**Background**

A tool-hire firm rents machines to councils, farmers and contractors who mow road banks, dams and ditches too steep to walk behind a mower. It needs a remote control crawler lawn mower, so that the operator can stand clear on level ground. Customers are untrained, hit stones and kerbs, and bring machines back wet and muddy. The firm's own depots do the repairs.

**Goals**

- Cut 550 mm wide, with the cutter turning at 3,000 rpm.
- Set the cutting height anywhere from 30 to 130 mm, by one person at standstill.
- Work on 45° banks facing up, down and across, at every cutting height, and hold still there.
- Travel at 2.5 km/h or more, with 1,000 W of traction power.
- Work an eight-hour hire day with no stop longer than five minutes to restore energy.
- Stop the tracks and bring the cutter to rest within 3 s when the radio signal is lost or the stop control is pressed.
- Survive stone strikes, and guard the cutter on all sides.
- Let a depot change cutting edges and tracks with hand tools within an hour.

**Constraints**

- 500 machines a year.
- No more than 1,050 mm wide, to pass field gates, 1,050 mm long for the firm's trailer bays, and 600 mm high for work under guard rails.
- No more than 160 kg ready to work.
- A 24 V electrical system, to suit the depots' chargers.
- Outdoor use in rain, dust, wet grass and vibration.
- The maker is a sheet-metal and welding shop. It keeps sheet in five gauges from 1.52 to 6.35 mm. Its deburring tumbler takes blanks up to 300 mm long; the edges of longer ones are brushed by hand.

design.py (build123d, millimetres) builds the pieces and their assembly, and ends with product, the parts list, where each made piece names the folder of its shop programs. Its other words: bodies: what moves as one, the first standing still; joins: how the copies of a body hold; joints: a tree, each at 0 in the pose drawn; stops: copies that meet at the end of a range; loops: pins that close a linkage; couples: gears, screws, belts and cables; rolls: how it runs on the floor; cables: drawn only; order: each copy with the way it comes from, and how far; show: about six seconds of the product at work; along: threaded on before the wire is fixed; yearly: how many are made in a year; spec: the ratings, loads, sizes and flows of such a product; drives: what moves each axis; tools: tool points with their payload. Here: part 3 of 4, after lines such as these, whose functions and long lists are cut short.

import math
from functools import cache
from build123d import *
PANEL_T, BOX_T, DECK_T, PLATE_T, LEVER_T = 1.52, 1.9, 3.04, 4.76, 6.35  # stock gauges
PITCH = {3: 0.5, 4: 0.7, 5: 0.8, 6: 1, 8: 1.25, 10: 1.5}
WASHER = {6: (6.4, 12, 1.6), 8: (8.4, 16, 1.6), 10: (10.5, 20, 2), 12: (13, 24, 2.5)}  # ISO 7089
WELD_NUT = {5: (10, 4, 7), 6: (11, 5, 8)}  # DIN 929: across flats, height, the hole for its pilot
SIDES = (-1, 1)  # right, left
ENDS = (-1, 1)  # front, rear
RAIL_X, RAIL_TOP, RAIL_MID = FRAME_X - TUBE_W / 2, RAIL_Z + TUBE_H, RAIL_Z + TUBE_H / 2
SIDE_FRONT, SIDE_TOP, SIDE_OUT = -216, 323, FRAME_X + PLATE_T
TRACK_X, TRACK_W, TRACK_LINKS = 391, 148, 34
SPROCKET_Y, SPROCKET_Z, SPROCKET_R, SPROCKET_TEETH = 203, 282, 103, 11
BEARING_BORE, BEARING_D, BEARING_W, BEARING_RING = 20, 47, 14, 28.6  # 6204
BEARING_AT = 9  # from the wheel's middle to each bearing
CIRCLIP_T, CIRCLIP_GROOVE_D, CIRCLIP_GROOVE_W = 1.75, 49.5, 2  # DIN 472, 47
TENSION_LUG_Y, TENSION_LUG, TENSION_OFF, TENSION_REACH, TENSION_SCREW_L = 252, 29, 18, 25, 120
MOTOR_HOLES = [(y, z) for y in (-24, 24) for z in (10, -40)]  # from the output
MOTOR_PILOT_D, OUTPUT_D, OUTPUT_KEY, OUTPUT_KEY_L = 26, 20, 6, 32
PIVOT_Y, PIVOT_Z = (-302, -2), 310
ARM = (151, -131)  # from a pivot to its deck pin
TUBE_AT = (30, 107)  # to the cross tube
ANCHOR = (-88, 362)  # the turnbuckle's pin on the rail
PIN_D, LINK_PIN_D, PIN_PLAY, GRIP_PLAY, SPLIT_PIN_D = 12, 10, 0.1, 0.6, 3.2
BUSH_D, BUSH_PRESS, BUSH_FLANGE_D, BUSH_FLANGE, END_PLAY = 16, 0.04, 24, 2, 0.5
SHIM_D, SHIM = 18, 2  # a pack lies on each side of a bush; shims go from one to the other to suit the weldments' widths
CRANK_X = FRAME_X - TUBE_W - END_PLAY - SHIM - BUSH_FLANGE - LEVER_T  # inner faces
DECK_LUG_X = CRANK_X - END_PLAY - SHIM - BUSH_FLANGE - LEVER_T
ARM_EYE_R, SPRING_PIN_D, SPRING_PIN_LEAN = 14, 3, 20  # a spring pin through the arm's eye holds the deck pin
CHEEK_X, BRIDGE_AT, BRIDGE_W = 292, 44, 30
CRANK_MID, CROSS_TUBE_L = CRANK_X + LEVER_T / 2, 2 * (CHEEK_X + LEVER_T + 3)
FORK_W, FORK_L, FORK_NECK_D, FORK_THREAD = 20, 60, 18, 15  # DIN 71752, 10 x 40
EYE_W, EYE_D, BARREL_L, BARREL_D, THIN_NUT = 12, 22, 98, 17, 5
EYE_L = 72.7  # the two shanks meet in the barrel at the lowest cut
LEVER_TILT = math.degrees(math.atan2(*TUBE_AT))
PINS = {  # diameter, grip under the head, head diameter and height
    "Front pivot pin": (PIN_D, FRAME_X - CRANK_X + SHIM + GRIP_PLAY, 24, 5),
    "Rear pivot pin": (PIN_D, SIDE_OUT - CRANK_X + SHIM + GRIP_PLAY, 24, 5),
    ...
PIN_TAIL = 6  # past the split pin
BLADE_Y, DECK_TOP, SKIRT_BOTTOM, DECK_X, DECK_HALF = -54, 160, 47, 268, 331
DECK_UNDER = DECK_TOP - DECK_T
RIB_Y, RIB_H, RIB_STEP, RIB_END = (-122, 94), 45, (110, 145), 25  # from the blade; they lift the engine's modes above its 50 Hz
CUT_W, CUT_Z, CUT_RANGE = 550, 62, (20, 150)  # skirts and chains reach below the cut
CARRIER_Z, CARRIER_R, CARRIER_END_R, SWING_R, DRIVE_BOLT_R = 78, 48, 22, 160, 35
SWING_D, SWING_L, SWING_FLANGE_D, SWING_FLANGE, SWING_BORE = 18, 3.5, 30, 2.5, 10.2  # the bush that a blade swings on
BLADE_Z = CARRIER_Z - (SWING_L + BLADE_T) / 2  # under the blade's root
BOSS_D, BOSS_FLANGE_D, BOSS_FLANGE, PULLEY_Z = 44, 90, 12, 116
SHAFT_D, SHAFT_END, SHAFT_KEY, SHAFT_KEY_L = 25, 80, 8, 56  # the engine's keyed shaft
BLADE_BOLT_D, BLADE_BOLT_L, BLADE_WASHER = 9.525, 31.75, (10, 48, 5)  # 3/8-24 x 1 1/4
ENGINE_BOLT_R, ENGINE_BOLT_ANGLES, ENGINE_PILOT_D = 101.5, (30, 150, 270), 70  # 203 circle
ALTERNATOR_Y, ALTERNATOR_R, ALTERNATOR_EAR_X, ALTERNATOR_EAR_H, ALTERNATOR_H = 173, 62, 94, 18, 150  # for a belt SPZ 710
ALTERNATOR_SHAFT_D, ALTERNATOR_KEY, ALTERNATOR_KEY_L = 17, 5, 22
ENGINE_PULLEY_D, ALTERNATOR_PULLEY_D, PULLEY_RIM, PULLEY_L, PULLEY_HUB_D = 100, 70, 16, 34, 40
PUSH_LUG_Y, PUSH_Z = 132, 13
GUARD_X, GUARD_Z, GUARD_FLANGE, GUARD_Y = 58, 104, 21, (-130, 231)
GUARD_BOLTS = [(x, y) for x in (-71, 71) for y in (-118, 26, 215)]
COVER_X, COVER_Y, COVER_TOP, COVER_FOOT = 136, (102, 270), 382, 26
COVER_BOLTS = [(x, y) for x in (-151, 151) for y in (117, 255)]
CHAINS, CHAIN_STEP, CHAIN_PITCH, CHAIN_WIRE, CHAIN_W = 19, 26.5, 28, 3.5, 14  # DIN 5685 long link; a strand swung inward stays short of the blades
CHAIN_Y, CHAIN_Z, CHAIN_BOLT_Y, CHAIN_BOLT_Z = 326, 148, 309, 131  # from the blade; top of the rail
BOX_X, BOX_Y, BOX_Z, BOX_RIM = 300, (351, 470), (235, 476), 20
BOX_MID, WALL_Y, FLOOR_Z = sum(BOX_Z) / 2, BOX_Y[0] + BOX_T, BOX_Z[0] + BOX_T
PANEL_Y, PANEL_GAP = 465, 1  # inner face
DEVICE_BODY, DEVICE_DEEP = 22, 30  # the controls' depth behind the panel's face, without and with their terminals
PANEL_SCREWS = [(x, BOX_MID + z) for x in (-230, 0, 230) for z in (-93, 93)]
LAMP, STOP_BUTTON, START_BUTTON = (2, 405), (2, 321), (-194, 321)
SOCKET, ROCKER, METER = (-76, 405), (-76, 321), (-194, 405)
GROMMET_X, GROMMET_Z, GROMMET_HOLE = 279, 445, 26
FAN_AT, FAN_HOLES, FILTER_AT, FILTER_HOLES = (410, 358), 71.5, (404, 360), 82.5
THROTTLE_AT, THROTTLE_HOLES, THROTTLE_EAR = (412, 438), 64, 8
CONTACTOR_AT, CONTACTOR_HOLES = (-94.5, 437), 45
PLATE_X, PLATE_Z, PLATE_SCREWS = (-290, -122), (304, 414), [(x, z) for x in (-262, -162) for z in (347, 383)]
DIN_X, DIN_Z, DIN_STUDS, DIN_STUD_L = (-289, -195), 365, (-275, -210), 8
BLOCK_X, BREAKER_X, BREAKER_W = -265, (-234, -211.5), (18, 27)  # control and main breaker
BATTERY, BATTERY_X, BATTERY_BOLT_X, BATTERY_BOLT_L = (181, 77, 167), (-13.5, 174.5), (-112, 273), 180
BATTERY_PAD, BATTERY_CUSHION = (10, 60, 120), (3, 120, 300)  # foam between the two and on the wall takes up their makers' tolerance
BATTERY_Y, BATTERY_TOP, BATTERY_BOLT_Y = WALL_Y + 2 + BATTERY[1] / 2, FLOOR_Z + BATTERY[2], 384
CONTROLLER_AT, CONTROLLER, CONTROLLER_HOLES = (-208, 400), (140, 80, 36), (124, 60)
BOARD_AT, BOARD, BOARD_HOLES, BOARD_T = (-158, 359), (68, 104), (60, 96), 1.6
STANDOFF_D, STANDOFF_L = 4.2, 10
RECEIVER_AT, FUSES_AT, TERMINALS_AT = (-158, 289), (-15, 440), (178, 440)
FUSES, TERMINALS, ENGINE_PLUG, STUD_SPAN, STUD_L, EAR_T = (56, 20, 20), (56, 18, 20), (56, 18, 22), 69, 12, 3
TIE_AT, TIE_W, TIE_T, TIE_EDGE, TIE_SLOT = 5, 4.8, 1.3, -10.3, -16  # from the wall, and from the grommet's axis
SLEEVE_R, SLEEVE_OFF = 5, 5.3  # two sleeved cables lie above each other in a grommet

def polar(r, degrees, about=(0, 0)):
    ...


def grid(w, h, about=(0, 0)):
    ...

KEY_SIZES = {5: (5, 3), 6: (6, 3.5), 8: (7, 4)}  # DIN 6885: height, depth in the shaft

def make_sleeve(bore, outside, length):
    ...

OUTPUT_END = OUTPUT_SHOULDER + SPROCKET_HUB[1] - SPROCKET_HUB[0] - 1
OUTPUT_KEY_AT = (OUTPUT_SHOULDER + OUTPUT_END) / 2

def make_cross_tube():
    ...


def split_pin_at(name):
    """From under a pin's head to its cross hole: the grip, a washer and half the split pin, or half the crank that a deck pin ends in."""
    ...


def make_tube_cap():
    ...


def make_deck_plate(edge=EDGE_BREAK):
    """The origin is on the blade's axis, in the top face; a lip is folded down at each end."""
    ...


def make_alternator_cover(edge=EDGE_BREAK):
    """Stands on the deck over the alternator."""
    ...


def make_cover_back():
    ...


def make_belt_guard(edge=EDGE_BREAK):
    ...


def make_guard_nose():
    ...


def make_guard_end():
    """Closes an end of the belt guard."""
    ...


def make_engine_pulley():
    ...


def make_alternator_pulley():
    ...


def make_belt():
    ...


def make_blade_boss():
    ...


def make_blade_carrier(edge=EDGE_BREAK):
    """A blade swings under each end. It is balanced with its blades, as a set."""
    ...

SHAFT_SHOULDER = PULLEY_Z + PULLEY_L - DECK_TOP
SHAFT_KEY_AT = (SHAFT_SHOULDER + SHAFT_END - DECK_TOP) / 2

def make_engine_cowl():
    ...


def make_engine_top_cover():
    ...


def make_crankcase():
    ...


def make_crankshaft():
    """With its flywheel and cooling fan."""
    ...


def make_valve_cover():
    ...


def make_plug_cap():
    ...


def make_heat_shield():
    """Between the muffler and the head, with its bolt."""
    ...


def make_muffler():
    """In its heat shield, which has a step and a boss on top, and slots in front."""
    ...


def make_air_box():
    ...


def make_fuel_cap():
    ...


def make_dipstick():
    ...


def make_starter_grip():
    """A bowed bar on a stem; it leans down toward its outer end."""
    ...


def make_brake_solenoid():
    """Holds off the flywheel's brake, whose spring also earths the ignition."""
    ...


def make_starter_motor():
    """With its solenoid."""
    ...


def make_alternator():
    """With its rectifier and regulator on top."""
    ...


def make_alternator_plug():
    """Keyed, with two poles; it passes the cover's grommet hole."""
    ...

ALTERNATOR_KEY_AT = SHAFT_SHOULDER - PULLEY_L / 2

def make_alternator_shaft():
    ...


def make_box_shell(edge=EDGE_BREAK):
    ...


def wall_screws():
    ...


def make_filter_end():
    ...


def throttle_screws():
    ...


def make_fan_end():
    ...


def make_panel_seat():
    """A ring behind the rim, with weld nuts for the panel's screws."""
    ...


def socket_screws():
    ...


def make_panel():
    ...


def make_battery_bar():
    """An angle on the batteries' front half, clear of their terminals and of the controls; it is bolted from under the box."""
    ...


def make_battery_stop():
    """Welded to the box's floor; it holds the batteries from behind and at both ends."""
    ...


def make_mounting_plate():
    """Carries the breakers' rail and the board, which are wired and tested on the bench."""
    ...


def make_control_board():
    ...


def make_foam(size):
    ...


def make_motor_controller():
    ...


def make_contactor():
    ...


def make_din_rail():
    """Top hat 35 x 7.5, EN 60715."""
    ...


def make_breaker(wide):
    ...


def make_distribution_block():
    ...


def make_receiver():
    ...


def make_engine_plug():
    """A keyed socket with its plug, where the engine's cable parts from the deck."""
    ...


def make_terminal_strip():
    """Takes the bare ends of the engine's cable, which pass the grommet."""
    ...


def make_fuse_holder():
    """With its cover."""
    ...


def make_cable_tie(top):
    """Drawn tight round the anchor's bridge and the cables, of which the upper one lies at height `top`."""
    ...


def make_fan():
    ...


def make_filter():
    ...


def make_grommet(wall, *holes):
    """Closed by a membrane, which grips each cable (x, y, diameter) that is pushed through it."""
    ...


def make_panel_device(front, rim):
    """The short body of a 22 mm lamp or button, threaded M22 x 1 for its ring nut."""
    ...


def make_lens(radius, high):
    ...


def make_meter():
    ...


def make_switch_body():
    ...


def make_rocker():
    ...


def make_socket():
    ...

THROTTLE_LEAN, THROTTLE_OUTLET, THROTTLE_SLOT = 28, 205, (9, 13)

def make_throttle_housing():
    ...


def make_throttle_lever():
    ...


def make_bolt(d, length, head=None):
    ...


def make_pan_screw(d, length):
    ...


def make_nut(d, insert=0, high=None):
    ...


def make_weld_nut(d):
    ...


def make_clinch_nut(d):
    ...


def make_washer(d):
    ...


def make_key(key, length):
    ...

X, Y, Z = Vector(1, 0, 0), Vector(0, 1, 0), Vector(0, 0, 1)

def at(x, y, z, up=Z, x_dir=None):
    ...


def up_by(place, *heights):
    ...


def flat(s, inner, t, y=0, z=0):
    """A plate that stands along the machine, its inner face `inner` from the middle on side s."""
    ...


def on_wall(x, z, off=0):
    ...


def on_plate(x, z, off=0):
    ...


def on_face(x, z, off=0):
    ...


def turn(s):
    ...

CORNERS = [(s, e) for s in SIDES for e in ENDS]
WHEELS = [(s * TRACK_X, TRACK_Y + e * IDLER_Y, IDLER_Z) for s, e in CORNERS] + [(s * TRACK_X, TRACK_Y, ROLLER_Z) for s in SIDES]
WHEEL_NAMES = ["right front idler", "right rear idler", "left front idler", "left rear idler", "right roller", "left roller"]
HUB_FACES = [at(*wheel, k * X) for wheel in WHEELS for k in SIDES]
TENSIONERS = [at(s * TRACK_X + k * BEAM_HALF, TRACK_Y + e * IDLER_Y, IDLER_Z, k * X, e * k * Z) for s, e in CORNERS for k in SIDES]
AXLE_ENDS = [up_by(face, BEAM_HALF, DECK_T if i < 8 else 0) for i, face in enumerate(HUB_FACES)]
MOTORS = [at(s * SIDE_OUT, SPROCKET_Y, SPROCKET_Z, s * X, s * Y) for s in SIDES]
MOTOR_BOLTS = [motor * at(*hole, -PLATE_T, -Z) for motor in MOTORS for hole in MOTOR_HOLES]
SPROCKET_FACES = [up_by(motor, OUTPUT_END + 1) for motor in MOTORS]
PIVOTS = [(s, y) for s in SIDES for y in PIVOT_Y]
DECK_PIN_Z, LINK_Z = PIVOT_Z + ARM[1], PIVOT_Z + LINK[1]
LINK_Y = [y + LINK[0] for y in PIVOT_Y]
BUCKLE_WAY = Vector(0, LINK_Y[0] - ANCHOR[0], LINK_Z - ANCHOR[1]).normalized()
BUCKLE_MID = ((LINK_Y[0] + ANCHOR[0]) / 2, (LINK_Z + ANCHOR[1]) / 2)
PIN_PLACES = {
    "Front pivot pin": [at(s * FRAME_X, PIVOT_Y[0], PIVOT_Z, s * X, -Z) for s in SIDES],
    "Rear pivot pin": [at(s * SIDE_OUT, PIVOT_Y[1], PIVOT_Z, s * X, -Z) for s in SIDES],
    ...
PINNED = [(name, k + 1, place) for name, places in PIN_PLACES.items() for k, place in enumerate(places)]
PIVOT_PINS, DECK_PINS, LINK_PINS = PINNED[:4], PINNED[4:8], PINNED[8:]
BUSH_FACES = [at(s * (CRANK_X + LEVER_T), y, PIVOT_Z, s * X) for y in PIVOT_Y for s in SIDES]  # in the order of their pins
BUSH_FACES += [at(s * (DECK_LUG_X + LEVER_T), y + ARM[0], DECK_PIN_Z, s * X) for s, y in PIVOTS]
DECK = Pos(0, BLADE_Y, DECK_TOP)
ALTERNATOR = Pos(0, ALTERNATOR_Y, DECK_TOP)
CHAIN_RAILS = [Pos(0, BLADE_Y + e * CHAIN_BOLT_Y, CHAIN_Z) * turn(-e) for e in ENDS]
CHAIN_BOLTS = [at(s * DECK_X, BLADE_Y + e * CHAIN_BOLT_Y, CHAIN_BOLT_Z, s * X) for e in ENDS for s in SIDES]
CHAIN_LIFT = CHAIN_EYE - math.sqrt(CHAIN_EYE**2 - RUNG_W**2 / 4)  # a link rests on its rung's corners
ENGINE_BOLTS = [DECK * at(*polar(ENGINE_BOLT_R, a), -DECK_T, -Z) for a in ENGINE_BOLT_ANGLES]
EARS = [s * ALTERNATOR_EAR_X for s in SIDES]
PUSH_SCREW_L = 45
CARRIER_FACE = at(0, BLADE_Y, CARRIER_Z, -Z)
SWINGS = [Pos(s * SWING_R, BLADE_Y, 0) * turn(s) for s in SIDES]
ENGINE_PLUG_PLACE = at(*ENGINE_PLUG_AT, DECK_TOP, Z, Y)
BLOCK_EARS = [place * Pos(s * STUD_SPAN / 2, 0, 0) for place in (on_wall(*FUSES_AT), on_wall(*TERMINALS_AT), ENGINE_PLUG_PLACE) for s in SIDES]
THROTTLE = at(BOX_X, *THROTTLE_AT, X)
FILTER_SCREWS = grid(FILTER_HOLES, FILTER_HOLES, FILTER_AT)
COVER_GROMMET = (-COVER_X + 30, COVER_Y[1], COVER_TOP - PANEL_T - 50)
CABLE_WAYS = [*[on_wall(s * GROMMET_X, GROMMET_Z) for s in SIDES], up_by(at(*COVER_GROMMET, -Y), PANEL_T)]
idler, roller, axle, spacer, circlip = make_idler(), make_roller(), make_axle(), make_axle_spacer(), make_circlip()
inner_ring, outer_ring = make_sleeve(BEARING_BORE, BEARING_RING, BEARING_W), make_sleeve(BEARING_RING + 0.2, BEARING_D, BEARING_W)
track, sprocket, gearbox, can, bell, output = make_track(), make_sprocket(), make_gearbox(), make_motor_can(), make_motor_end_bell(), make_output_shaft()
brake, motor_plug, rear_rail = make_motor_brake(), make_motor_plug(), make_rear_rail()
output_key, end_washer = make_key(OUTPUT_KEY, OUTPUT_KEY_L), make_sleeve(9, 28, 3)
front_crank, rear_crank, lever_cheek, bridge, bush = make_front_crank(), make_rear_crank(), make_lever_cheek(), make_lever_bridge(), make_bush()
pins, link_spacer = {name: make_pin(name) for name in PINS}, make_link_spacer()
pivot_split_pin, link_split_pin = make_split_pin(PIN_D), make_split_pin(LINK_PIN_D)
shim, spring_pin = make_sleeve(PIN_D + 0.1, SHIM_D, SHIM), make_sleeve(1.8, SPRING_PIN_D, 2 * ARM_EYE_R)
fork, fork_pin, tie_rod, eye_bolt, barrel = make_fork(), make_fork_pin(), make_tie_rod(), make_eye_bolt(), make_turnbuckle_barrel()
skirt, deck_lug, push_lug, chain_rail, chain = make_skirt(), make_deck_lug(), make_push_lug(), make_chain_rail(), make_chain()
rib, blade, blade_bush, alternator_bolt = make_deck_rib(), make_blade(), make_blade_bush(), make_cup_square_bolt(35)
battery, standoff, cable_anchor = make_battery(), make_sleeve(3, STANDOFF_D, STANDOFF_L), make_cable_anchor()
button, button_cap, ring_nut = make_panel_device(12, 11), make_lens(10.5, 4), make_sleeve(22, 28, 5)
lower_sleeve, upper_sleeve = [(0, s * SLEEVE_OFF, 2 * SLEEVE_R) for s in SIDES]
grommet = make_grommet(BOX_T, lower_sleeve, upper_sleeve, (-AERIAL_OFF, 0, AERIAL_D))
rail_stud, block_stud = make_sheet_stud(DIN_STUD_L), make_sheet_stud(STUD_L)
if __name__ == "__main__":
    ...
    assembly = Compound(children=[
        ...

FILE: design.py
        *[up_by(face, BEARING_AT) * outer_ring for face in HUB_FACES],  # Bearing 2RS outer ring

        *[up_by(face, BEARING_AT, BEARING_W, CIRCLIP_GROOVE_W - CIRCLIP_T) * circlip for face in HUB_FACES],  # Circlip
        *[up_by(face, BEARING_AT, BEARING_W) * spacer for face in HUB_FACES],  # Axle spacer
        *[end * make_washer(10) for end in AXLE_ENDS],  # Axle washer
        *[up_by(end, WASHER[10][2]) * make_bolt(10, 25) for end in AXLE_ENDS],  # Axle bolt
        *[motor * gearbox for motor in MOTORS],  # Gear motor housing
        *[motor * can for motor in MOTORS],  # Gear motor can
        *[motor * bell for motor in MOTORS],  # Gear motor end bell
        *[motor * brake for motor in MOTORS],  # Gear motor brake
        *[motor * motor_plug for motor in MOTORS],  # Gear motor plug
        *[motor * output for motor in MOTORS],  # Gear motor output
        *[place * make_washer(8) for place in MOTOR_BOLTS],  # Motor washer
        *[up_by(place, WASHER[8][2]) * make_bolt(8, 20) for place in MOTOR_BOLTS],  # Motor bolt
        *[motor * Pos(OUTPUT_D / 2 - KEY_SIZES[OUTPUT_KEY][1], 0, OUTPUT_KEY_AT) * output_key for motor in MOTORS],  # Sprocket key
        *[up_by(motor, TRACK_X - SIDE_OUT) * sprocket for motor in MOTORS],  # Sprocket
        *[face * end_washer for face in SPROCKET_FACES],  # Sprocket washer
        *[up_by(face, 3) * make_bolt(8, 20) for face in SPROCKET_FACES],  # Sprocket bolt
        *[at(s * TRACK_X, 0, 0, X) * track for s in SIDES],  # Track
        *[flat(s, CRANK_X, LEVER_T, PIVOT_Y[0], PIVOT_Z) * front_crank for s in SIDES],  # Front crank
        *[flat(s, CRANK_X, LEVER_T, PIVOT_Y[1], PIVOT_Z) * rear_crank for s in SIDES],  # Rear crank
        *[flat(s, CHEEK_X, LEVER_T, PIVOT_Y[0], PIVOT_Z) * lever_cheek for s in SIDES],  # Lever cheek
        *[Pos(s * (CRANK_X + LEVER_T + CHEEK_X) / 2, PIVOT_Y[0], PIVOT_Z) * Rot(-LEVER_TILT, 0, 0) * Pos(0, 0, BRIDGE_AT) * bridge for s in SIDES],  # Lever bridge
        at(-CROSS_TUBE_L / 2, PIVOT_Y[0] + TUBE_AT[0], PIVOT_Z + TUBE_AT[1], X) * make_cross_tube(),  # Cross tube-1
        *[at(s * CROSS_TUBE_L / 2, PIVOT_Y[0] + TUBE_AT[0], PIVOT_Z + TUBE_AT[1], s * X) * make_tube_cap() for s in SIDES],  # Tube cap
        *[at(s * (CRANK_X + LEVER_T), y, PIVOT_Z, s * X) * bush for s, y in PIVOTS],  # Bush
        *[at(s * (DECK_LUG_X + LEVER_T), y + ARM[0], DECK_PIN_Z, s * X) * bush for s, y in PIVOTS],  # Bush
        *[place * pins["Front pivot pin"] for place in PIN_PLACES["Front pivot pin"]],  # Front pivot pin
        *[place * pins["Rear pivot pin"] for place in PIN_PLACES["Rear pivot pin"]],  # Rear pivot pin
        *[place * pins["Deck pin"] for place in PIN_PLACES["Deck pin"]],  # Deck pin
        *[place * pins["Link pin"] for place in PIN_PLACES["Link pin"]],  # Link pin
        *[place * pins["Clevis pin"] for place in PIN_PLACES["Clevis pin"]],  # Clevis pin
        *[up_by(face, BUSH_FLANGE, END_PLAY) * shim for face in BUSH_FACES],  # Shim pack
        *[up_by(place, -PINS[name][1]) * shim for name, _, place in PIVOT_PINS],  # Shim pack
        *[up_by(place, -SHIM) * shim for _, _, place in DECK_PINS],  # Shim pack
        *[up_by(place, -PINS[name][1], -WASHER[PIN_D][2]) * make_washer(PIN_D) for name, _, place in PIVOT_PINS],  # Pivot washer
        *[up_by(place, -PINS[name][1], -WASHER[LINK_PIN_D][2]) * make_washer(LINK_PIN_D) for name, _, place in LINK_PINS],  # Link washer
        *[at(s * CRANK_MID, LINK_Y[1], LINK_Z, -Y, s * X) * fork_pin for s in SIDES],  # Fork clip pin
        *[up_by(place, -split_pin_at(name)) * pivot_split_pin for name, _, place in PIVOT_PINS],  # Pivot split pin
        *[place * at(-ARM_EYE_R, 0, -split_pin_at(name), X) * spring_pin for name, _, place in DECK_PINS],  # Spring pin
        *[up_by(place, -split_pin_at(name)) * link_split_pin for name, _, place in LINK_PINS],  # Link split pin
        *[at(s * RAIL_X + k * (EYE_W + END_PLAY) / 2, LINK_Y[0], LINK_Z, k * X) * link_spacer for s, k in CORNERS],  # Link spacer
        *[Pos(s * CRANK_MID, sum(LINK_Y) / 2, LINK_Z) * Rot(90, 0, 0) * tie_rod for s in SIDES],  # Tie rod
        *[at(s * CRANK_MID, LINK_Y[e > 0], LINK_Z, -e * Y) * fork for s, e in CORNERS],  # Fork
        *[at(s * CRANK_MID, LINK_Y[e > 0] - e * FORK_L, LINK_Z, -e * Y) * make_nut(10) for s, e in CORNERS],  # Fork nut
        *[at(s * RAIL_X, *ANCHOR, BUCKLE_WAY) * eye_bolt for s in SIDES],  # Turnbuckle rear eye
        *[at(s * RAIL_X, *BUCKLE_MID, BUCKLE_WAY) * barrel for s in SIDES],  # Turnbuckle barrel
        *[at(s * RAIL_X, LINK_Y[0], LINK_Z, -BUCKLE_WAY) * eye_bolt for s in SIDES],  # Turnbuckle front eye
        DECK * make_deck_plate(),  # Deck plate-1
        *[up_by(DECK, -DECK_T) * turn(s) * skirt for s in SIDES],  # Skirt
        *[flat(s, DECK_LUG_X, LEVER_T, y + ARM[0], DECK_PIN_Z) * deck_lug for s, y in PIVOTS],  # Deck lug
        *[at(0, BLADE_Y + y, z, Y, way) * rib for y, z, way in zip(RIB_Y, (DECK_UNDER, DECK_TOP), (X, -X))],  # Deck rib
        *[at(x, PUSH_LUG_Y + LEVER_T, DECK_TOP, -Y) * push_lug for x in EARS],  # Push lug
        *[place * chain_rail for place in CHAIN_RAILS],  # Chain rail
        *[place * Pos((k - CHAINS // 2) * CHAIN_STEP, CHAIN_BOLT_Y - CHAIN_Y, CHAIN_LIFT) * chain for place in CHAIN_RAILS for k in range(CHAINS)],  # Chain
        *[place * make_washer(8) for place in CHAIN_BOLTS],  # Chain rail washer
        *[up_by(place, WASHER[8][2]) * make_bolt(8, 20) for place in CHAIN_BOLTS],  # Chain rail bolt
        *[place * at(0, 0, -2 * DECK_T, -Z) * make_nut(8, 2.4) for place in CHAIN_BOLTS],  # Chain rail nut
        DECK * make_crankcase(),  # Engine crankcase-1
        DECK * make_crankshaft(),  # Engine crankshaft-1
        DECK * make_engine_cowl(),  # Engine cowl-1
        DECK * make_engine_top_cover(),  # Engine top cover-1
        DECK * make_valve_cover(),  # Engine valve cover-1
        DECK * make_plug_cap(),  # Engine plug cap-1
        DECK * make_muffler(),  # Engine muffler-1
        DECK * make_air_box(),  # Engine air box-1
        DECK * make_fuel_cap(),  # Engine fuel cap-1
        DECK * make_dipstick(),  # Engine dipstick-1
        DECK * make_starter_grip(),  # Engine starter grip-1
        DECK * make_starter_motor(),  # Engine starter-1
        DECK * make_heat_shield(),  # Engine heat shield-1
        DECK * make_brake_solenoid(),  # Engine brake solenoid-1
        *[place * make_washer(8) for place in ENGINE_BOLTS],  # Engine washer
        *[up_by(place, WASHER[8][2]) * make_bolt(8, 20) for place in ENGINE_BOLTS],  # Engine bolt
        DECK * Pos(SHAFT_D / 2 - KEY_SIZES[SHAFT_KEY][1], 0, SHAFT_KEY_AT) * make_key(SHAFT_KEY, SHAFT_KEY_L),  # Crankshaft key-1
        Pos(0, BLADE_Y, PULLEY_Z) * make_engine_pulley(),  # Engine pulley-1
        Pos(0, BLADE_Y, CARRIER_Z + LEVER_T) * make_blade_boss(),  # Blade boss-1
        Pos(0, BLADE_Y, CARRIER_Z) * make_blade_carrier(),  # Blade carrier-1
        *[up_by(swing, BLADE_Z) * blade for swing in SWINGS],  # Blade
        *[up_by(swing, CARRIER_Z - SWING_L) * blade_bush for swing in SWINGS],  # Blade bush
        *[swing * at(0, 0, CARRIER_Z - SWING_L - SWING_FLANGE, -Z) * make_bolt(10, 25) for swing in SWINGS],  # Swing bolt
        *[up_by(swing, CARRIER_Z + LEVER_T) * make_nut(10, 3) for swing in SWINGS],  # Swing nut
        CARRIER_FACE * make_sleeve(*BLADE_WASHER),  # Blade washer-1
        up_by(CARRIER_FACE, BLADE_WASHER[2]) * make_bolt(BLADE_BOLT_D, BLADE_BOLT_L, (14.3, 6)),  # Blade bolt-1
        *[CARRIER_FACE * Pos(0, e * DRIVE_BOLT_R, 0) * make_bolt(8, 16) for e in ENDS],  # Blade drive bolt
        ALTERNATOR * make_alternator(),  # Alternator housing-1
        ALTERNATOR * make_alternator_shaft(),  # Alternator rotor-1
        up_by(ALTERNATOR, ALTERNATOR_H) * make_alternator_plug(),  # Alternator plug-1
        *[at(x, ALTERNATOR_Y, DECK_UNDER, -Z) * alternator_bolt for x in EARS],  # Alternator bolt
        *[ALTERNATOR * Pos(x, 0, ALTERNATOR_EAR_H) * make_washer(8) for x in EARS],  # Alternator washer
        *[ALTERNATOR * Pos(x, 0, ALTERNATOR_EAR_H + WASHER[8][2]) * make_nut(8, 2.4) for x in EARS],  # Alternator nut
        *[at(x, ALTERNATOR_Y - 18 - PUSH_SCREW_L, DECK_TOP + PUSH_Z, -Y) * make_bolt(6, PUSH_SCREW_L) for x in EARS],  # Belt tension screw
        *[at(x, PUSH_LUG_Y, DECK_TOP + PUSH_Z, -Y) * make_nut(6) for x in EARS],  # Belt tension nut
        ALTERNATOR * Pos(ALTERNATOR_SHAFT_D / 2 - KEY_SIZES[ALTERNATOR_KEY][1], 0, ALTERNATOR_KEY_AT) * make_key(ALTERNATOR_KEY, ALTERNATOR_KEY_L),  # Alternator key-1
        Pos(0, ALTERNATOR_Y, PULLEY_Z) * make_alternator_pulley(),  # Alternator pulley-1
        at(0, ALTERNATOR_Y, PULLEY_Z, -Z) * make_sleeve(6.6, 22, 2),  # Pulley washer-1
        at(0, ALTERNATOR_Y, PULLEY_Z - 2, -Z) * make_bolt(6, 16),  # Pulley bolt-1
        Pos(0, BLADE_Y, PULLEY_Z + PULLEY_RIM / 2) * make_belt(),  # Belt-1
        Pos(0, 0, DECK_UNDER) * make_belt_guard(),  # Belt guard-1
        Pos(0, 0, DECK_UNDER) * make_guard_nose(),  # Guard nose-1
        *[at(0, y, GUARD_Z + PANEL_T, -Y) * make_guard_end() for y in (GUARD_Y[0] + 2 * PANEL_T, GUARD_Y[1] - PANEL_T)],  # Guard end
        *[at(*p, DECK_UNDER - PANEL_T, -Z) * make_bolt(6, 10) for p in GUARD_BOLTS],  # Guard bolt
        *[Pos(*p, DECK_TOP) * make_weld_nut(6) for p in GUARD_BOLTS],  # Deck weld nut
        *[at(*p, DECK_UNDER, -Z) * make_weld_nut(6) for p in COVER_BOLTS],  # Deck weld nut
        Pos(0, 0, DECK_TOP) * make_alternator_cover(),  # Alternator cover-1
        at(0, COVER_Y[1], COVER_TOP - PANEL_T, -Y) * make_cover_back(),  # Cover back-1
        at(*COVER_GROMMET, -Y) * make_grommet(PANEL_T, lower_sleeve),  # Cover grommet-1
        *[Pos(*p, DECK_TOP + PANEL_T) * make_bolt(6, 10) for p in COVER_BOLTS],  # Cover bolt
        make_box_shell(),  # Box shell-1
        make_filter_end(),  # Filter end-1
        make_fan_end(),  # Fan end-1
        at(0, PANEL_Y - BOX_T, BOX_MID, Y, -X) * make_panel_seat(),  # Panel seat-1
        *[at(x, PANEL_Y - BOX_T, z, -Y) * make_weld_nut(5) for x, z in PANEL_SCREWS],  # Panel weld nut
        Pos(0, BATTERY_BOLT_Y, FLOOR_Z) * make_battery_stop(),  # Battery stop-1
        *[on_wall(s * GROMMET_X, GROMMET_Z, -BOX_T) * grommet for s in SIDES],  # Grommet
        *[Pos(x, BATTERY_Y, FLOOR_Z) * battery for x in BATTERY_X],  # Battery
        Pos(BATTERY_X[0] + BATTERY[0] / 2, BATTERY_Y, FLOOR_Z + BATTERY[2] / 2) * make_foam(BATTERY_PAD),  # Battery pad-1
        at(sum(BATTERY_X) / 2, WALL_Y, FLOOR_Z + BATTERY[2] / 2, X) * make_foam(BATTERY_CUSHION),  # Battery cushion-1
        Pos(0, BATTERY_BOLT_Y, BATTERY_TOP) * make_battery_bar(),  # Battery bar-1
        *[Pos(x, BATTERY_BOLT_Y, BATTERY_TOP + BOX_T) * make_clinch_nut(6) for x in BATTERY_BOLT_X],  # Battery nut
        *[at(x, BATTERY_BOLT_Y, BOX_Z[0], -Z) * make_bolt(6, BATTERY_BOLT_L) for x in BATTERY_BOLT_X],  # Battery bolt
        Pos(*CONTROLLER_AT, FLOOR_Z) * make_motor_controller(),  # Motor controller-1
        *[at(*p, BOX_Z[0], -Z) * make_pan_screw(4, 8) for p in grid(*CONTROLLER_HOLES, CONTROLLER_AT)],  # Controller screw
        on_wall(*CONTACTOR_AT) * make_contactor(),  # Contactor-1
        *[at(x, BOX_Y[0], z, -Y) * make_pan_screw(4, 8) for x, z in wall_screws()],  # Wall screw
        *[on_wall(*p, 2) * make_nut(4) for p in wall_screws()],  # Wall nut
        at(0, WALL_Y + BOX_T, 0, -Y) * make_mounting_plate(),  # Mounting plate-1
        *[on_plate(*p) * make_clinch_nut(4) for p in PLATE_SCREWS],  # Plate nut
        *[at(x, BOX_Y[0], z, -Y) * make_pan_screw(4, 6) for x, z in PLATE_SCREWS],  # Plate screw
        at(0, WALL_Y + BOX_T, DIN_Z, Y) * make_din_rail(),  # DIN rail-1
        *[on_wall(x, DIN_Z) * rail_stud for x in DIN_STUDS],  # Clinch stud
        *[on_plate(x, DIN_Z, 1) * make_nut(4) for x in DIN_STUDS],  # Rail nut
        on_plate(BREAKER_X[0], DIN_Z) * make_breaker(BREAKER_W[0]),  # Control breaker-1
        on_plate(BREAKER_X[1], DIN_Z) * make_breaker(BREAKER_W[1]),  # Main breaker-1
        on_plate(BLOCK_X, DIN_Z) * make_distribution_block(),  # Distribution block-1
        *[on_wall(*p) * standoff for p in grid(*BOARD_HOLES, BOARD_AT)],  # Standoff
        on_wall(*BOARD_AT, STANDOFF_L) * make_control_board(),  # Control board-1
        *[on_wall(*p, STANDOFF_L + BOARD_T) * make_pan_screw(3, 6) for p in grid(*BOARD_HOLES, BOARD_AT)],  # Board screw
        on_wall(*RECEIVER_AT) * make_receiver(),  # Receiver-1
        on_wall(*FUSES_AT) * make_fuse_holder(),  # Fuse holder-1
        on_wall(*TERMINALS_AT) * make_terminal_strip(),  # Terminal strip-1
        ENGINE_PLUG_PLACE * make_engine_plug(),  # Engine plug-1
        *[up_by(place, -BOX_T) * block_stud for place in BLOCK_EARS[:4]],  # Wall stud
        *[up_by(place, -DECK_T) * block_stud for place in BLOCK_EARS[4:]],  # Deck stud
        *[up_by(place, EAR_T) * make_nut(4, 1.8) for place in BLOCK_EARS],  # Stud nut
        *[place * at(DECK_T / 2, 0, 0, -X, Z) * cable_anchor for place in CABLE_WAYS],  # Cable anchor
        *[up_by(place, TIE_AT) * make_cable_tie(SLEEVE_OFF) for place in CABLE_WAYS[:2]],  # Cable tie
        up_by(CABLE_WAYS[2], TIE_AT) * make_cable_tie(-SLEEVE_OFF),  # Cover cable tie-1
        at(BOX_X - BOX_T, *FAN_AT, -X) * make_fan(),  # Fan-1
        *[at(BOX_X, *p, X) * make_pan_screw(4, 12) for p in grid(FAN_HOLES, FAN_HOLES, FAN_AT)],  # Fan screw
        at(-BOX_X, *FILTER_AT, -X) * make_filter(),  # Filter-1
        *[at(-BOX_X - 4, *p, -X) * make_pan_screw(4, 12) for p in FILTER_SCREWS],  # Filter screw
        *[at(BOX_T - BOX_X, *p, X) * make_clinch_nut(4) for p in FILTER_SCREWS],  # Filter nut
        THROTTLE * make_throttle_housing(),  # Throttle housing-1
        THROTTLE * Rot(0, 0, -THROTTLE_LEAN) * make_throttle_lever(),  # Throttle lever-1
        *[at(BOX_X + THROTTLE_EAR, *p, X) * make_pan_screw(4, 16) for p in throttle_screws()],  # Throttle screw
        *[at(BOX_X - BOX_T, *p, -X) * make_clinch_nut(4) for p in throttle_screws()],  # Throttle nut
        on_face(0, BOX_MID, -PANEL_T) * make_panel(),  # Panel-1
        *[on_face(*p) * make_pan_screw(5, 8) for p in PANEL_SCREWS],  # Panel screw
        on_face(*LAMP) * make_panel_device(7, 12.5),  # Lamp body-1
        on_face(*LAMP, 4) * make_lens(12.4, 13),  # Lamp lens-1
        on_face(*STOP_BUTTON) * button,  # Stop button body-1
        on_face(*STOP_BUTTON, 9) * button_cap,  # Stop button-1
        on_face(*START_BUTTON) * button,  # Start button body-1
        on_face(*START_BUTTON, 9) * button_cap,  # Start button-1
        *[on_face(*p, -PANEL_T - 5) * ring_nut for p in (LAMP, STOP_BUTTON, START_BUTTON)],  # Ring nut
        on_face(*ROCKER) * make_switch_body(),  # Main switch body-1
        on_face(*ROCKER) * make_rocker(),  # Main switch rocker-1
        on_face(*METER) * make_meter(),  # Meter-1
        on_face(*SOCKET) * make_socket(),  # Charging socket-1
        *[on_face(*p, 3) * make_pan_screw(4, 12) for p in socket_screws()],  # Socket screw
        *[at(x, PANEL_Y, z, -Y) * make_nut(4, 1.8) for x, z in socket_screws()],  # Socket nut
    ])


# ---------------------------------------------------------------- the product
def copies(name, *numbers):
    return [f"{name}-{n}" for n in numbers or (1,)]


def run(name, count):
    return copies(name, *range(1, count + 1))


def ones(*names):
    return [f"{name}-1" for name in names]


def made(material, finish, *names):
    return {name: {"folder": name.lower().replace(" ", "_"), "material": material, "finish": finish} for name in names}


def bought(what, *names, **more):
    return {name: {"bought": what, **more} for name in names}


def unit(what, *parts):
    """The parts of one bought unit: name, finish, material, grams and, if it has any, threads."""
    return {name: {"bought": what, "finish": finish, "material": material, "grams": grams, **({"threads": threads} if threads else {})}
            for name, finish, material, grams, *threads in parts}


def thread(d, place, start, end, male=False, pitch=None):
    return {"male": male, "d": d, "pitch": pitch or PITCH[d], "from": [*place, start], "to": [*place, end]}


RED, BLACK, ZINC = "#e01812 paint", "black paint", "zinc steel"
S235, DC01, BAR, IRON, ALLOY = "mild steel S235", "steel DC01", "free-cutting steel 11SMnPb30", "ductile iron", "aluminium A380"
BLADE_PITCH = 25.4 / 24
DEVICE_THREAD = thread(22, (0, 0), 0, -DEVICE_BODY, True, 1)

PIECES = {
    **made(S235, RED, "Front beam", "Right rail", "Left rail", "Cross member", "Rail cap", "Anchor lug", "Side plate", "Gusset", "Track beam",
           "Inner cheek", "Tension lug", "Panel seat", "Battery stop", "Cable anchor", "Rear rail"),
    **made(DC01, RED, "Box shell", "Filter end", "Fan end", "Panel", "Alternator cover", "Cover back"),
    **made(S235, BLACK, "Tension bracket", "Front crank", "Rear crank", "Lever cheek", "Lever bridge", "Cross tube", "Deck plate", "Skirt", "Deck lug",
           "Push lug", "Chain rail", "Deck rib"),
    **made(DC01, BLACK, "Belt guard", "Guard nose", "Guard end", "Battery bar"),
    **made("galvanised steel DX51D", ZINC, "Mounting plate"),
    **made(IRON, BLACK, "Idler", "Roller", "Sprocket"),
    **made(BAR, ZINC, "Axle", "Axle spacer", "Link spacer", "Tie rod", "Engine pulley", "Alternator pulley", *PINS),
    **made("steel C45", ZINC, "Blade boss"),
    **made("phosphor bronze", "bronze", "Bush"),
    **made("structural steel S355", BLACK, "Blade carrier"),
    **made("alloy steel 42CrMo4", BLACK, "Blade"),
    **made("steel C45", "blackened steel", "Blade bush"),
    **made("FR4", "green plastic", "Control board"),
    **bought("BEARING 6204", "Bearing 2RS inner ring", "Bearing 2RS outer ring"),
    **bought("circlip DIN 472 47 x 1.75", "Circlip", material="spring steel", finish="blackened steel", flexible=True),
    **bought("split pin ISO 1234 3.2 x 22", "Pivot split pin", material=S235, finish=ZINC, set=True),
    **bought("split pin ISO 1234 3.2 x 20", "Link split pin", material=S235, finish=ZINC, set=True),
    **bought(f"ROD M8x{TENSION_SCREW_L}", "Tension screw", finish="blackened steel"),
    **bought("spring pin ISO 8752 3 x 28", "Spring pin", material="spring steel", finish="blackened steel"),
    **bought("four shims DIN 988 12 x 18 x 0.5", "Shim pack", material="spring steel", finish="steel"),
    **bought(f"hexagon bolt M6 x {BATTERY_BOLT_L}, 8.8, with nylon patch", "Battery bolt", material="bolt steel 23MnB4", finish=ZINC,
             threads=[thread(6, (0, 0), 30 - BATTERY_BOLT_L, -BATTERY_BOLT_L, True)]),
    **bought("self-adhesive foam pad 120 x 60 x 10", "Battery pad", material="foam", finish="black rubber"),
    **bought("self-adhesive foam pad 300 x 120 x 3", "Battery cushion", material="foam", finish="black rubber"),
    **bought("ISO4017 M10x25 class 10.9", "Swing bolt"),
    **bought("ISO7040 M10", "Swing nut"),
    **bought("ISO4017 M10x25 with thread lock", "Axle bolt", finish="blackened steel"),
    **bought("ISO4017 M8x20 with thread lock", "Motor bolt", "Sprocket bolt", "Engine bolt"),
    **bought("ISO4017 M8x20", "Chain rail bolt"),
    **bought("ISO4017 M8x16 with thread lock", "Blade drive bolt"),
    **bought("cup square bolt ISO 8678 M8 x 35", "Alternator bolt", material="bolt steel 23MnB4", finish=ZINC, threads=[thread(8, (0, 0), -6, -35, True)]),
    **bought(f"ISO4017 M6x{PUSH_SCREW_L}", "Belt tension screw"),
    **bought("ISO4017 M6x16 with thread lock", "Pulley bolt"),
    **bought("ISO4017 M6x10 with thread lock", "Guard bolt", "Cover bolt"),
    **bought("ISO7045 M5x8 with thread lock", "Panel screw"),
    **bought("ISO7045 M4x12 with nylon patch", "Filter screw"),
    **bought("ISO7045 M4x16 with thread lock", "Throttle screw"),
    **bought("ISO7045 M4x6 with thread lock", "Plate screw"),
    **bought("ISO7045 M4x12", "Socket screw", "Fan screw"),
    **bought("ISO7045 M4x8 with thread lock", "Wall screw", "Controller screw"),
    **bought("ISO7045 M3x6 with thread lock", "Board screw"),
    **bought("ISO4032 M10", "Fork nut"),
    **bought("ISO4032 M8", "Tension nut"),
    **bought("ISO4032 M6", "Belt tension nut"),
    **bought("ISO4032 M4", "Wall nut"),
    **bought("ISO4032 M4 with thread lock", "Rail nut"),
    **bought("weld nut DIN 929 M6", "Deck weld nut", material=S235, finish=BLACK, threads=[thread(6, (0, 0), -0.7, WELD_NUT[6][1])]),
    **bought("weld nut DIN 929 M5", "Panel weld nut", material=S235, finish=RED, threads=[thread(5, (0, 0), -0.7, WELD_NUT[5][1])]),
    **bought("ISO7040 M8", "Chain rail nut", "Alternator nut"),

    **bought("CLINCH M6", "Battery nut"),
    **bought("CLINCH M4", "Filter nut", "Throttle nut", "Plate nut"),
    **bought("ISO10511 M4", "Socket nut", "Stud nut"),
    **bought("ISO7089 M12", "Pivot washer"),
    **bought("ISO7089 M10", "Axle washer", "Link washer"),
    **bought("ISO7089 M8", "Tension washer", "Motor washer", "Chain rail washer", "Engine washer", "Alternator washer"),
    **bought(f"STANDOFF M3x{STANDOFF_L}", "Standoff"),
    **bought(f"STUD M4x{DIN_STUD_L}", "Clinch stud"),
    **bought(f"STUD M4x{STUD_L}", "Wall stud", finish=RED),
    **bought(f"STUD M4x{STUD_L}", "Deck stud"),
    **bought("cable tie 4.8 x 160", "Cable tie", "Cover cable tie", material="PA6", finish="black plastic", flexible=True),
    **bought("washer DIN 440 M8", "Sprocket washer", material=S235, finish=ZINC),
    **bought("washer DIN 440 M6", "Pulley washer", material=S235, finish=ZINC),
    **bought("hardened blade washer 10 x 48 x 5", "Blade washer", material="steel C45", finish=ZINC),
    **bought("hexagon bolt 3/8-24 x 1 1/4, grade 8, with thread lock", "Blade bolt", material="alloy steel 42CrMo4", finish=ZINC,
             threads=[thread(BLADE_BOLT_D, (0, 0), 0, -BLADE_BOLT_L, True, BLADE_PITCH)]),
    **bought("key DIN 6885 6 x 6 x 32", "Sprocket key", material="steel C45", finish="steel"),
    **bought("key DIN 6885 8 x 7 x 56", "Crankshaft key", material="steel C45", finish="steel"),
    **bought("key DIN 6885 5 x 5 x 22", "Alternator key", material="steel C45", finish="steel"),
    **bought("fork end DIN 71752 10 x 40", "Fork", material=BAR, finish="brass", threads=[thread(10, (0, 0), FORK_L, 40)]),
    **bought("spring clip pin ES 10 x 40, for DIN 71752", "Fork clip pin", material="spring steel", finish=ZINC),
    **bought("ribbed plug for tube 22 x 2.5", "Tube cap", material="LDPE", finish="black plastic"),
    **bought("long-link chain 3.5 x 28 with butted links, three to a strand", "Chain", material=S235, finish=ZINC),
    **bought("rubber track 148 x 60 x 34, steel corded, with 34 forged cores", "Track", material="rubber NR", finish="#46464c rubber", grams=7970),
    **bought("V-belt SPZ 710", "Belt", material="rubber CR", finish="black rubber", grams=55),
    **bought("membrane grommet 26 x 2", "Grommet", material="rubber EPDM", finish="black rubber"),
    **bought("membrane grommet 26 x 1.5", "Cover grommet", material="rubber EPDM", finish="black rubber"),
    **unit("closed turnbuckle M10: a right- and left-hand lead screw with eyes and lock nuts",
           ("Turnbuckle rear eye", ZINC, S235, 60, thread(10, (0, 0), EYE_L, 14, True)),
           ("Turnbuckle barrel", ZINC, S235, 115, thread(10, (0, 0), -BARREL_L / 2 - THIN_NUT, -4), thread(10, (0, 0), BARREL_L / 2 + THIN_NUT, 4)),
           ("Turnbuckle front eye", ZINC, S235, 60, thread(10, (0, 0), EYE_L, 14, True))),
    **unit("brushed DC gear motor 24 V 500 W 3000 rpm, gearbox 44:1, with spring-applied brake 2.5 N m 10 W and suppression capacitors",
           ("Gear motor housing", "aluminium", ALLOY, 1900, *[thread(8, p, 0, 18) for p in MOTOR_HOLES]),
           ("Gear motor can", BLACK, S235, 2700),
           ("Gear motor end bell", "aluminium", ALLOY, 300),
           ("Gear motor brake", "steel", S235, 550),
           ("Gear motor plug", "black rubber", "rubber EPDM", 10),
           ("Gear motor output", "steel", "steel C45", 260, thread(8, (0, 0), OUTPUT_END, OUTPUT_END - 22))),
    **unit("petrol engine, mower motor 196 cc 4.8 kW 3600 rpm, vertical shaft 25 mm, 24 V starter, spring-applied flywheel brake 6 N m with kill contact",
           ("Engine crankcase", "#2a2a2c paint", ALLOY, 6800, *[thread(8, polar(ENGINE_BOLT_R, a), 0, 22) for a in ENGINE_BOLT_ANGLES]),
           ("Engine crankshaft", "steel", "steel C45", 3600, thread(BLADE_BOLT_D, (0, 0), SHAFT_END - DECK_TOP, SHAFT_END - DECK_TOP + 30, pitch=BLADE_PITCH)),
           ("Engine cowl", "#c4141e plastic", "PP", 700),
           ("Engine top cover", "black plastic", "PP", 450),
           ("Engine valve cover", ZINC, DC01, 150),
           ("Engine plug cap", "#5a2a20 rubber", "silicone", 40),
           ("Engine muffler", "#4a4a50 paint", DC01, 950),
           ("Engine air box", "black plastic", "PP", 350),
           ("Engine fuel cap", "black plastic", "PA6", 40),
           ("Engine dipstick", "black plastic", "PA6", 25),
           ("Engine starter grip", "#38383c plastic", "PP", 35),
           ("Engine starter", BLACK, S235, 1100),
           ("Engine heat shield", "#4a4a50 paint", DC01, 48),
           ("Engine brake solenoid", ZINC, S235, 220)),
    **unit("alternator 28 V 1000 W with rectifier and regulator",
           ("Alternator housing", "dark grey paint", ALLOY, 3700),
           ("Alternator plug", "black plastic", "PA6", 10),
           ("Alternator rotor", "steel", "steel C45", 270, thread(6, (0, 0), SHAFT_SHOULDER - PULLEY_L + 1, SHAFT_SHOULDER - PULLEY_L + 19))),
    **unit("sealed lead battery 12 V 20 Ah", ("Battery", "#1f6f68 plastic", "ABS", 6000)),
    **unit("two-channel H-bridge motor controller 24 V, 2 x 50 A, with current limit and thermal foldback",
           ("Motor controller", "black anodised aluminium", "aluminium 6063-T6", 480, *[thread(4, p, 0, 10) for p in grid(*CONTROLLER_HOLES)])),
    **unit("contactor 100 A, coil 24 V 4 W", ("Contactor", "black plastic", "PBT-GF30", 130)),
    **unit("DC circuit breaker 100 A", ("Main breaker", "white plastic", "PA6", 160)),
    **unit("DC circuit breaker 10 A", ("Control breaker", "white plastic", "PA6", 100)),
    **unit("sealed five-way connector, 2 x 50 A and 3 x 5 A", ("Engine plug", "black plastic", "PA6", 40)),
    **unit("five-way terminal strip 50 A", ("Terminal strip", "grey plastic", "PA6", 40)),
    **unit("two-way fuse holder: 50 A fuse for the alternator, 40 A fuse for the starter", ("Fuse holder", "black plastic", "PA6", 45)),
    **unit("two-pole distribution block 125 A", ("Distribution block", "light grey plastic", "PA6", 130)),
    **unit("top-hat rail 35 x 7.5", ("DIN rail", ZINC, DC01, 35)),
    **unit("radio receiver 2.4 GHz, 6 channels, 5 V, with aerial lead", ("Receiver", "black plastic", "ABS", 15)),
    **unit("fan 80 x 15, 24 V 2 W", ("Fan", "black plastic", "PBT-GF30", 65, *[thread(4, p, 0, 15) for p in grid(FAN_HOLES, FAN_HOLES)])),
    **unit("mesh filter guard 92", ("Filter", "black plastic", "ABS", 20)),
    **unit("throttle control with friction lever",
           ("Throttle housing", "#303034 plastic", "PA6", 70),
           ("Throttle lever", "#38383c plastic", "PA6", 35)),
    **unit("short pilot lamp 22 mm, 24 V, red", ("Lamp body", "black plastic", "PA6", 15, DEVICE_THREAD), ("Lamp lens", "red plastic", "PC", 4)),
    **unit("short latching stop button 22 mm, red, 1 NC, 24 V 5 A", ("Stop button body", "chrome", "zinc", 35, DEVICE_THREAD), ("Stop button", "#b01010 plastic", "PC", 2)),
    **unit("short push button 22 mm, green, 1 NO, 24 V 5 A", ("Start button body", "chrome", "zinc", 35, DEVICE_THREAD), ("Start button", "#10a088 plastic", "PC", 2)),
    **unit("ring nut M22 x 1", ("Ring nut", "black plastic", "PA6", 1.4, thread(22, (0, 0), 0, 5, pitch=1))),
    **unit("rocker switch 24 V 16 A", ("Main switch body", "black plastic", "PA6", 10), ("Main switch rocker", "#f04820 plastic", "PC", 2)),
    **unit("battery meter 24 V", ("Meter", "#26262a plastic", "ABS", 25)),
    **unit("charging socket 24 V 10 A with cap", ("Charging socket", "black plastic", "PA6", 20)),
}

# Copies are numbered right before left, front before rear.
SIDE_NAMES = ("right", "left")
WHEEL_COPIES = run("Idler", 4) + run("Roller", 2)
ENGINE = ones(*[name for name in PIECES if name.startswith("Engine ") and "196 cc" in PIECES[name].get("bought", "")])


def pin_set(k):
    """Pin number k of all, with its washer and its split pin; a deck pin with its shims and its spring pin."""
    name, n, _ = PINNED[k]
    if name == "Deck pin":
        return [f"{name}-{n}", *copies("Shim pack", k + 1, k + 9), f"Spring pin-{n}"]
    kind, m = ("Pivot", k + 1) if k < 8 else ("Link", k - 7)
    return [f"{name}-{n}", f"{kind} washer-{m}", f"{kind} split pin-{m}"]


BODIES = {"frame": []}
BODIES["front cranks"] = [*run("Front crank", 2), *run("Lever cheek", 2), *run("Lever bridge", 2), "Cross tube-1", *run("Tube cap", 2), *copies("Bush", 1, 3),
                          *run("Link spacer", 4), *pin_set(4), *pin_set(6), *pin_set(8), *pin_set(9)]
BODIES["deck"] = [*ones("Deck plate", "Alternator housing", "Alternator plug", "Belt", "Belt guard", "Guard nose", "Alternator cover", "Cover back", "Cover grommet",
                        "Cover cable tie", "Engine plug"), "Cable anchor-3", *run("Deck stud", 2), *copies("Stud nut", 5, 6),
                  *[c for c in ENGINE if "crankshaft" not in c], *copies("Bush", 5, 6, 7, 8),
                  *[c for name, count in (("Skirt", 2), ("Deck lug", 4), ("Deck rib", 2), ("Push lug", 2), ("Chain rail", 2), ("Chain", 2 * CHAINS),
                                          ("Chain rail washer", 4), ("Chain rail bolt", 4), ("Chain rail nut", 4), ("Engine washer", 3), ("Engine bolt", 3),
                                          ("Alternator bolt", 2), ("Alternator washer", 2), ("Alternator nut", 2), ("Belt tension screw", 2), ("Belt tension nut", 2),
                                          ("Guard end", 2), ("Guard bolt", 6), ("Cover bolt", 4), ("Deck weld nut", 10)) for c in run(name, count)]]
BODIES["blade"] = [*ones("Engine crankshaft", "Crankshaft key", "Engine pulley", "Blade boss", "Blade carrier", "Blade washer", "Blade bolt"),
                   *[c for name in ("Blade drive bolt", "Blade bush", "Swing bolt", "Swing nut") for c in run(name, 2)]]
BODIES.update({f"swing blade {n}": [f"Blade-{n}"] for n in (1, 2)})
BODIES["alternator rotor"] = ones("Alternator rotor", "Alternator key", "Alternator pulley", "Pulley washer", "Pulley bolt")
BODIES["throttle lever"] = ones("Throttle lever")
for i, name in enumerate(WHEEL_NAMES):
    BODIES[name] = [WHEEL_COPIES[i], *copies("Bearing 2RS outer ring", 2 * i + 1, 2 * i + 2), *copies("Circlip", 2 * i + 1, 2 * i + 2)]
for n, side in enumerate(SIDE_NAMES, 1):
    BODIES[f"{side} sprocket"] = [f"{name}-{n}" for name in ("Gear motor output", "Sprocket key", "Sprocket", "Sprocket washer", "Sprocket bolt")]
    BODIES[f"{side} rear crank"] = [f"Rear crank-{n}", f"Bush-{2 * n}", *pin_set(3 + 2 * n)]
    BODIES[f"{side} tie rod"] = [f"Tie rod-{n}", *copies("Fork", 2 * n - 1, 2 * n), *copies("Fork nut", 2 * n - 1, 2 * n), f"Fork clip pin-{n}"]
    for part in ("rear eye", "barrel", "front eye"):
        BODIES[f"{side} {part}"] = [f"Turnbuckle {part}-{n}"]


def arm_angle(cut):
    return math.degrees(math.asin((ARM[1] + cut - CUT_Z) / math.hypot(*ARM)) - math.atan2(ARM[1], ARM[0]))


def hinge(name, on, moves, place, axis=X, **more):
    return {"name": name, "type": "hinge", "on": on, "moves": moves, "at": list(place), "axis": list(axis), **more}


# The closed turnbuckles stop the deck at the lowest cut; just above the highest, the deck's rear rib meets the rear cranks.
LIFT_RANGE = [round(arm_angle(cut), 1) for cut in CUT_RANGE]
JOINTS = [
    hinge("lift", "frame", "front cranks", (0, PIVOT_Y[0], PIVOT_Z), range=LIFT_RANGE, holds_by=["Turnbuckle barrel-1", "Turnbuckle rear eye-1"]),
    hinge("deck pins", "front cranks", "deck", (0, PIVOT_Y[0] + ARM[0], DECK_PIN_Z)),
    hinge("blade", "deck", "blade", (0, BLADE_Y, DECK_TOP), -Z),
    *[hinge(f"swing blade {n}", "blade", f"swing blade {n}", (s * SWING_R, BLADE_Y, BLADE_Z), Z, holds_by="load") for n, s in enumerate(SIDES, 1)],
    hinge("alternator", "deck", "alternator rotor", (0, ALTERNATOR_Y, DECK_TOP), -Z),
    hinge("throttle", "frame", "throttle lever", (BOX_X, *THROTTLE_AT), range=[-17, 43], holds_by=ones("Throttle housing", "Throttle lever")),
    *[hinge(name, "frame", name, wheel) for name, wheel in zip(WHEEL_NAMES, WHEELS)],
]
LOOPS, COUPLES = [], [{"follows": "alternator", "drive": "blade", "between": ones("Alternator pulley", "Engine pulley"), "belt": "Belt-1"}]
for n, (s, side) in enumerate(zip(SIDES, SIDE_NAMES), 1):
    JOINTS += [
        hinge(f"{side} sprocket", "frame", f"{side} sprocket", (s * TRACK_X, SPROCKET_Y, SPROCKET_Z)),
        hinge(f"{side} rear crank", "frame", f"{side} rear crank", (s * CRANK_MID, PIVOT_Y[1], PIVOT_Z)),
        hinge(f"{side} tie rod", "front cranks", f"{side} tie rod", (s * CRANK_MID, LINK_Y[0], LINK_Z)),
        hinge(f"{side} anchor", "frame", f"{side} rear eye", (s * RAIL_X, *ANCHOR)),
        {**hinge(f"{side} turnbuckle", f"{side} rear eye", f"{side} barrel", (s * RAIL_X, *ANCHOR), BUCKLE_WAY), "type": "screw", "pitch": PITCH[10]},
        {**hinge(f"{side} front eye", f"{side} rear eye", f"{side} front eye", (s * RAIL_X, *ANCHOR), BUCKLE_WAY), "type": "slide"},
    ]
    LOOPS += [
        {"between": [f"{side} tie rod", f"{side} rear crank"], "at": [s * CRANK_MID, LINK_Y[1], LINK_Z], "axis": list(X)},
        {"between": ["deck", f"{side} rear crank"], "at": [s * CRANK_MID, PIVOT_Y[1] + ARM[0], DECK_PIN_Z], "axis": list(X)},
        {"between": [f"{side} front eye", "front cranks"], "at": [s * RAIL_X, LINK_Y[0], LINK_Z], "axis": list(X)},
    ]
    # The hand turns both barrels together, and they move the front eyes, whose threads are left-handed
    COUPLES += [{"follows": f"{side} turnbuckle", "drive": f"{side} front eye", "ratio": 360 / (2 * PITCH[10]),
                 "between": [f"Turnbuckle barrel-{n}", f"Turnbuckle front eye-{n}"], "unit": True}]
    COUPLES += [{"follows": name, "drive": f"{side} sprocket", "between": [wheel, f"Sprocket-{n}"], "belt": f"Track-{n}"}
                for name, wheel in zip(WHEEL_NAMES, WHEEL_COPIES) if name.startswith(side)]

# The welds are MIG fillets, stitched on the thin sheet; the weld nuts are projection welded.
WELDS = [("Front beam-1", "Right rail-1"), ("Front beam-1", "Left rail-1"), ("Box shell-1", "Cross member-1"), ("Cover back-1", "Alternator cover-1"),
         *[("Box shell-1", c) for c in ones("Filter end", "Fan end", "Panel seat", "Battery stop")],
         *[("Deck plate-1", c) for c in run("Skirt", 2) + run("Deck lug", 4) + run("Deck rib", 2) + run("Push lug", 2) + run("Deck weld nut", 10)],
         *[("Panel seat-1", c) for c in run("Panel weld nut", 6)], *zip(ones("Guard nose", "Belt guard"), run("Guard end", 2)),
         *zip(("Box shell-1", "Box shell-1", "Cover back-1"), run("Cable anchor", 3)),
         *zip(run("Tension bracket", 8), run("Tension screw", 8))]
for n, rail in enumerate(ones("Right rail", "Left rail"), 1):
    plate, beam_copy, cheek_copy = f"Side plate-{n}", f"Track beam-{n}", f"Inner cheek-{n}"
    WELDS += [(rail, c) for c in [f"Rail cap-{n}", plate, *copies("Anchor lug", 2 * n - 1, 2 * n)]]
    WELDS += [(f"Rear rail-{n}", c) for c in (f"Rail cap-{n + 2}", plate, "Cross member-1")]
    WELDS += [(plate, c) for c in (beam_copy, "Cross member-1", "Box shell-1")] + [(beam_copy, cheek_copy)]
    WELDS += [(g, c) for g in copies("Gusset", 2 * n - 1, 2 * n) for c in (plate, beam_copy)]
    WELDS += [(f"Tension lug-{4 * n - 3 + k}", (beam_copy, cheek_copy)[(k + n - 1) % 2]) for k in range(4)]
    WELDS += [(c, d) for c in (f"Front crank-{n}", f"Lever cheek-{n}") for d in ("Cross tube-1", f"Lever bridge-{n}")]

CRANKS = ["Front crank-1", "Rear crank-1", "Front crank-2", "Rear crank-2"]
CLINCHED = {"Mounting plate-1": run("Standoff", 4) + run("Clinch stud", 2) + run("Plate nut", 4), "Filter end-1": run("Filter nut", 4),
            "Fan end-1": run("Throttle nut", 2), "Battery bar-1": run("Battery nut", 2), "Box shell-1": run("Wall stud", 4),
            "Deck plate-1": run("Deck stud", 2)}
JOINS = [
    *[[*pair, "weld"] for pair in WELDS],
    *[[f"Bearing 2RS outer ring-{k + 1}", WHEEL_COPIES[k // 2], "press"] for k in range(12)],
    *[[f"Circlip-{k + 1}", WHEEL_COPIES[k // 2], "snap"] for k in range(12)],
    *[[b, c, "press"] for b, c in zip(run("Bush", 8), CRANKS + run("Deck lug", 4))],
    *[[f"Chain-{k + 1}", f"Chain rail-{k // CHAINS + 1}", "linked"] for k in range(2 * CHAINS)],
    *[[f"Fork clip pin-{n}", f"Fork-{2 * n}", "snap"] for n in (1, 2)],
    *[[c, "Cross tube-1", "press"] for c in run("Tube cap", 2)],
    *[[pin, crank, "press"] for pin, crank in zip(run("Spring pin", 4), CRANKS)],
    *[[c, sheet, "press"] for sheet, clinched in CLINCHED.items() for c in clinched],
    *[[tie, anchor, "tie"] for tie, anchor in zip([*run("Cable tie", 2), "Cover cable tie-1"], run("Cable anchor", 3))],
    *[[c, "Box shell-1", "snap"] for c in run("Grommet", 2)], ["Cover grommet-1", "Cover back-1", "snap"],
    *[[c, "DIN rail-1", "snap"] for c in ones("Control breaker", "Main breaker", "Distribution block")],
    *[[c, "Panel-1", "snap"] for c in ones("Meter", "Main switch body")],
    ["Receiver-1", "Box shell-1", "glue"],  # foam tape
    ["Battery pad-1", "Battery-1", "glue"], ["Battery cushion-1", "Box shell-1", "glue"],
]


def put(names, way=None, travel=40, **more):
    step = {"put": [names] if isinstance(names, str) else list(names), **more}
    return step if way is None else {**step, "from": list(way), "travel": travel}


def each(name, places, travel=40, first=1):
    """One step for each copy, which comes along its own axis."""
    return [put(f"{name}-{k}", place.z_axis.direction, travel) for k, place in enumerate(places, first)]


def group(name, *steps):
    return {"group": name, "steps": list(steps)}


def pin_steps(k):
    name, n, place = PINNED[k]
    way, across = place.z_axis.direction, place.x_axis.direction
    long = split_pin_at(name) + PIN_TAIL + 0.5
    if name == "Deck pin":  # it comes from inboard
        pin, between, under_head, spring_pin = pin_set(k)
        return [put(between, Y + Z, 40), group(f"deck pin {n}", put(pin), put(under_head, -way, long)), put(f"@deck pin {n}", way, long),
                put(spring_pin, path=[list(across * (2 * ARM_EYE_R + 5)), list(way * 22), *([[0, 0, 260]] if n % 2 else [])])]
    pin, washer, split = pin_set(k)
    steps = [put(pin, path=[list(way * (long + 30)), [0, 0, 100]]) if name == "Clevis pin" else put(pin, way, long)]
    if "pivot" in name:
        steps = [put(f"Shim pack-{k + 1}", Z, 28), *steps, put(f"Shim pack-{k + 9}", -way, 14)]
    return [*steps, put(washer, -way, 14), put(split, -across, 26)]


def frame_order():
    steps = [put("Front beam-1")]
    for n, (s, side) in enumerate(zip(SIDES, SIDE_NAMES), 1):
        lugs = [put(f"Tension lug-{k + 1}", TENSIONERS[k].z_axis.direction) for k in range(4 * n - 4, 4 * n)]
        steps += [put(f"{side.title()} rail-1", s * X), put(f"Rail cap-{n}", Y), *[put(c, Z) for c in copies("Anchor lug", 2 * n - 1, 2 * n)],
                  group(f"{side} side", put(f"Track beam-{n}"), put(f"Inner cheek-{n}", -Z, 90), *lugs, put(f"Side plate-{n}", Z),
                        put(copies("Gusset", 2 * n - 1, 2 * n), s * X + Z, 60)),
                  put(f"@{side} side", s * X), put(f"Rear rail-{n}", Z, 80), put(f"Rail cap-{n + 2}", -Y)]
    box = group("box", put("Box shell-1"), put(run("Wall stud", 4), -Y, 15), put(run("Cable anchor", 2), Y, 130),
                put("Battery stop-1", X, 540), group("seat", put("Panel seat-1"), put(run("Panel weld nut", 6), -Y)), put("@seat", X, 610),
                group("filter end", put("Filter end-1"), put(run("Filter nut", 4), X, 10)), put("@filter end", -X),
                group("fan end", put("Fan end-1"), put(run("Throttle nut", 2), -X, 10)), put("@fan end", X))
    return [*steps, put("Cross member-1", Z, 80), box, put("@box", Y, 130)]
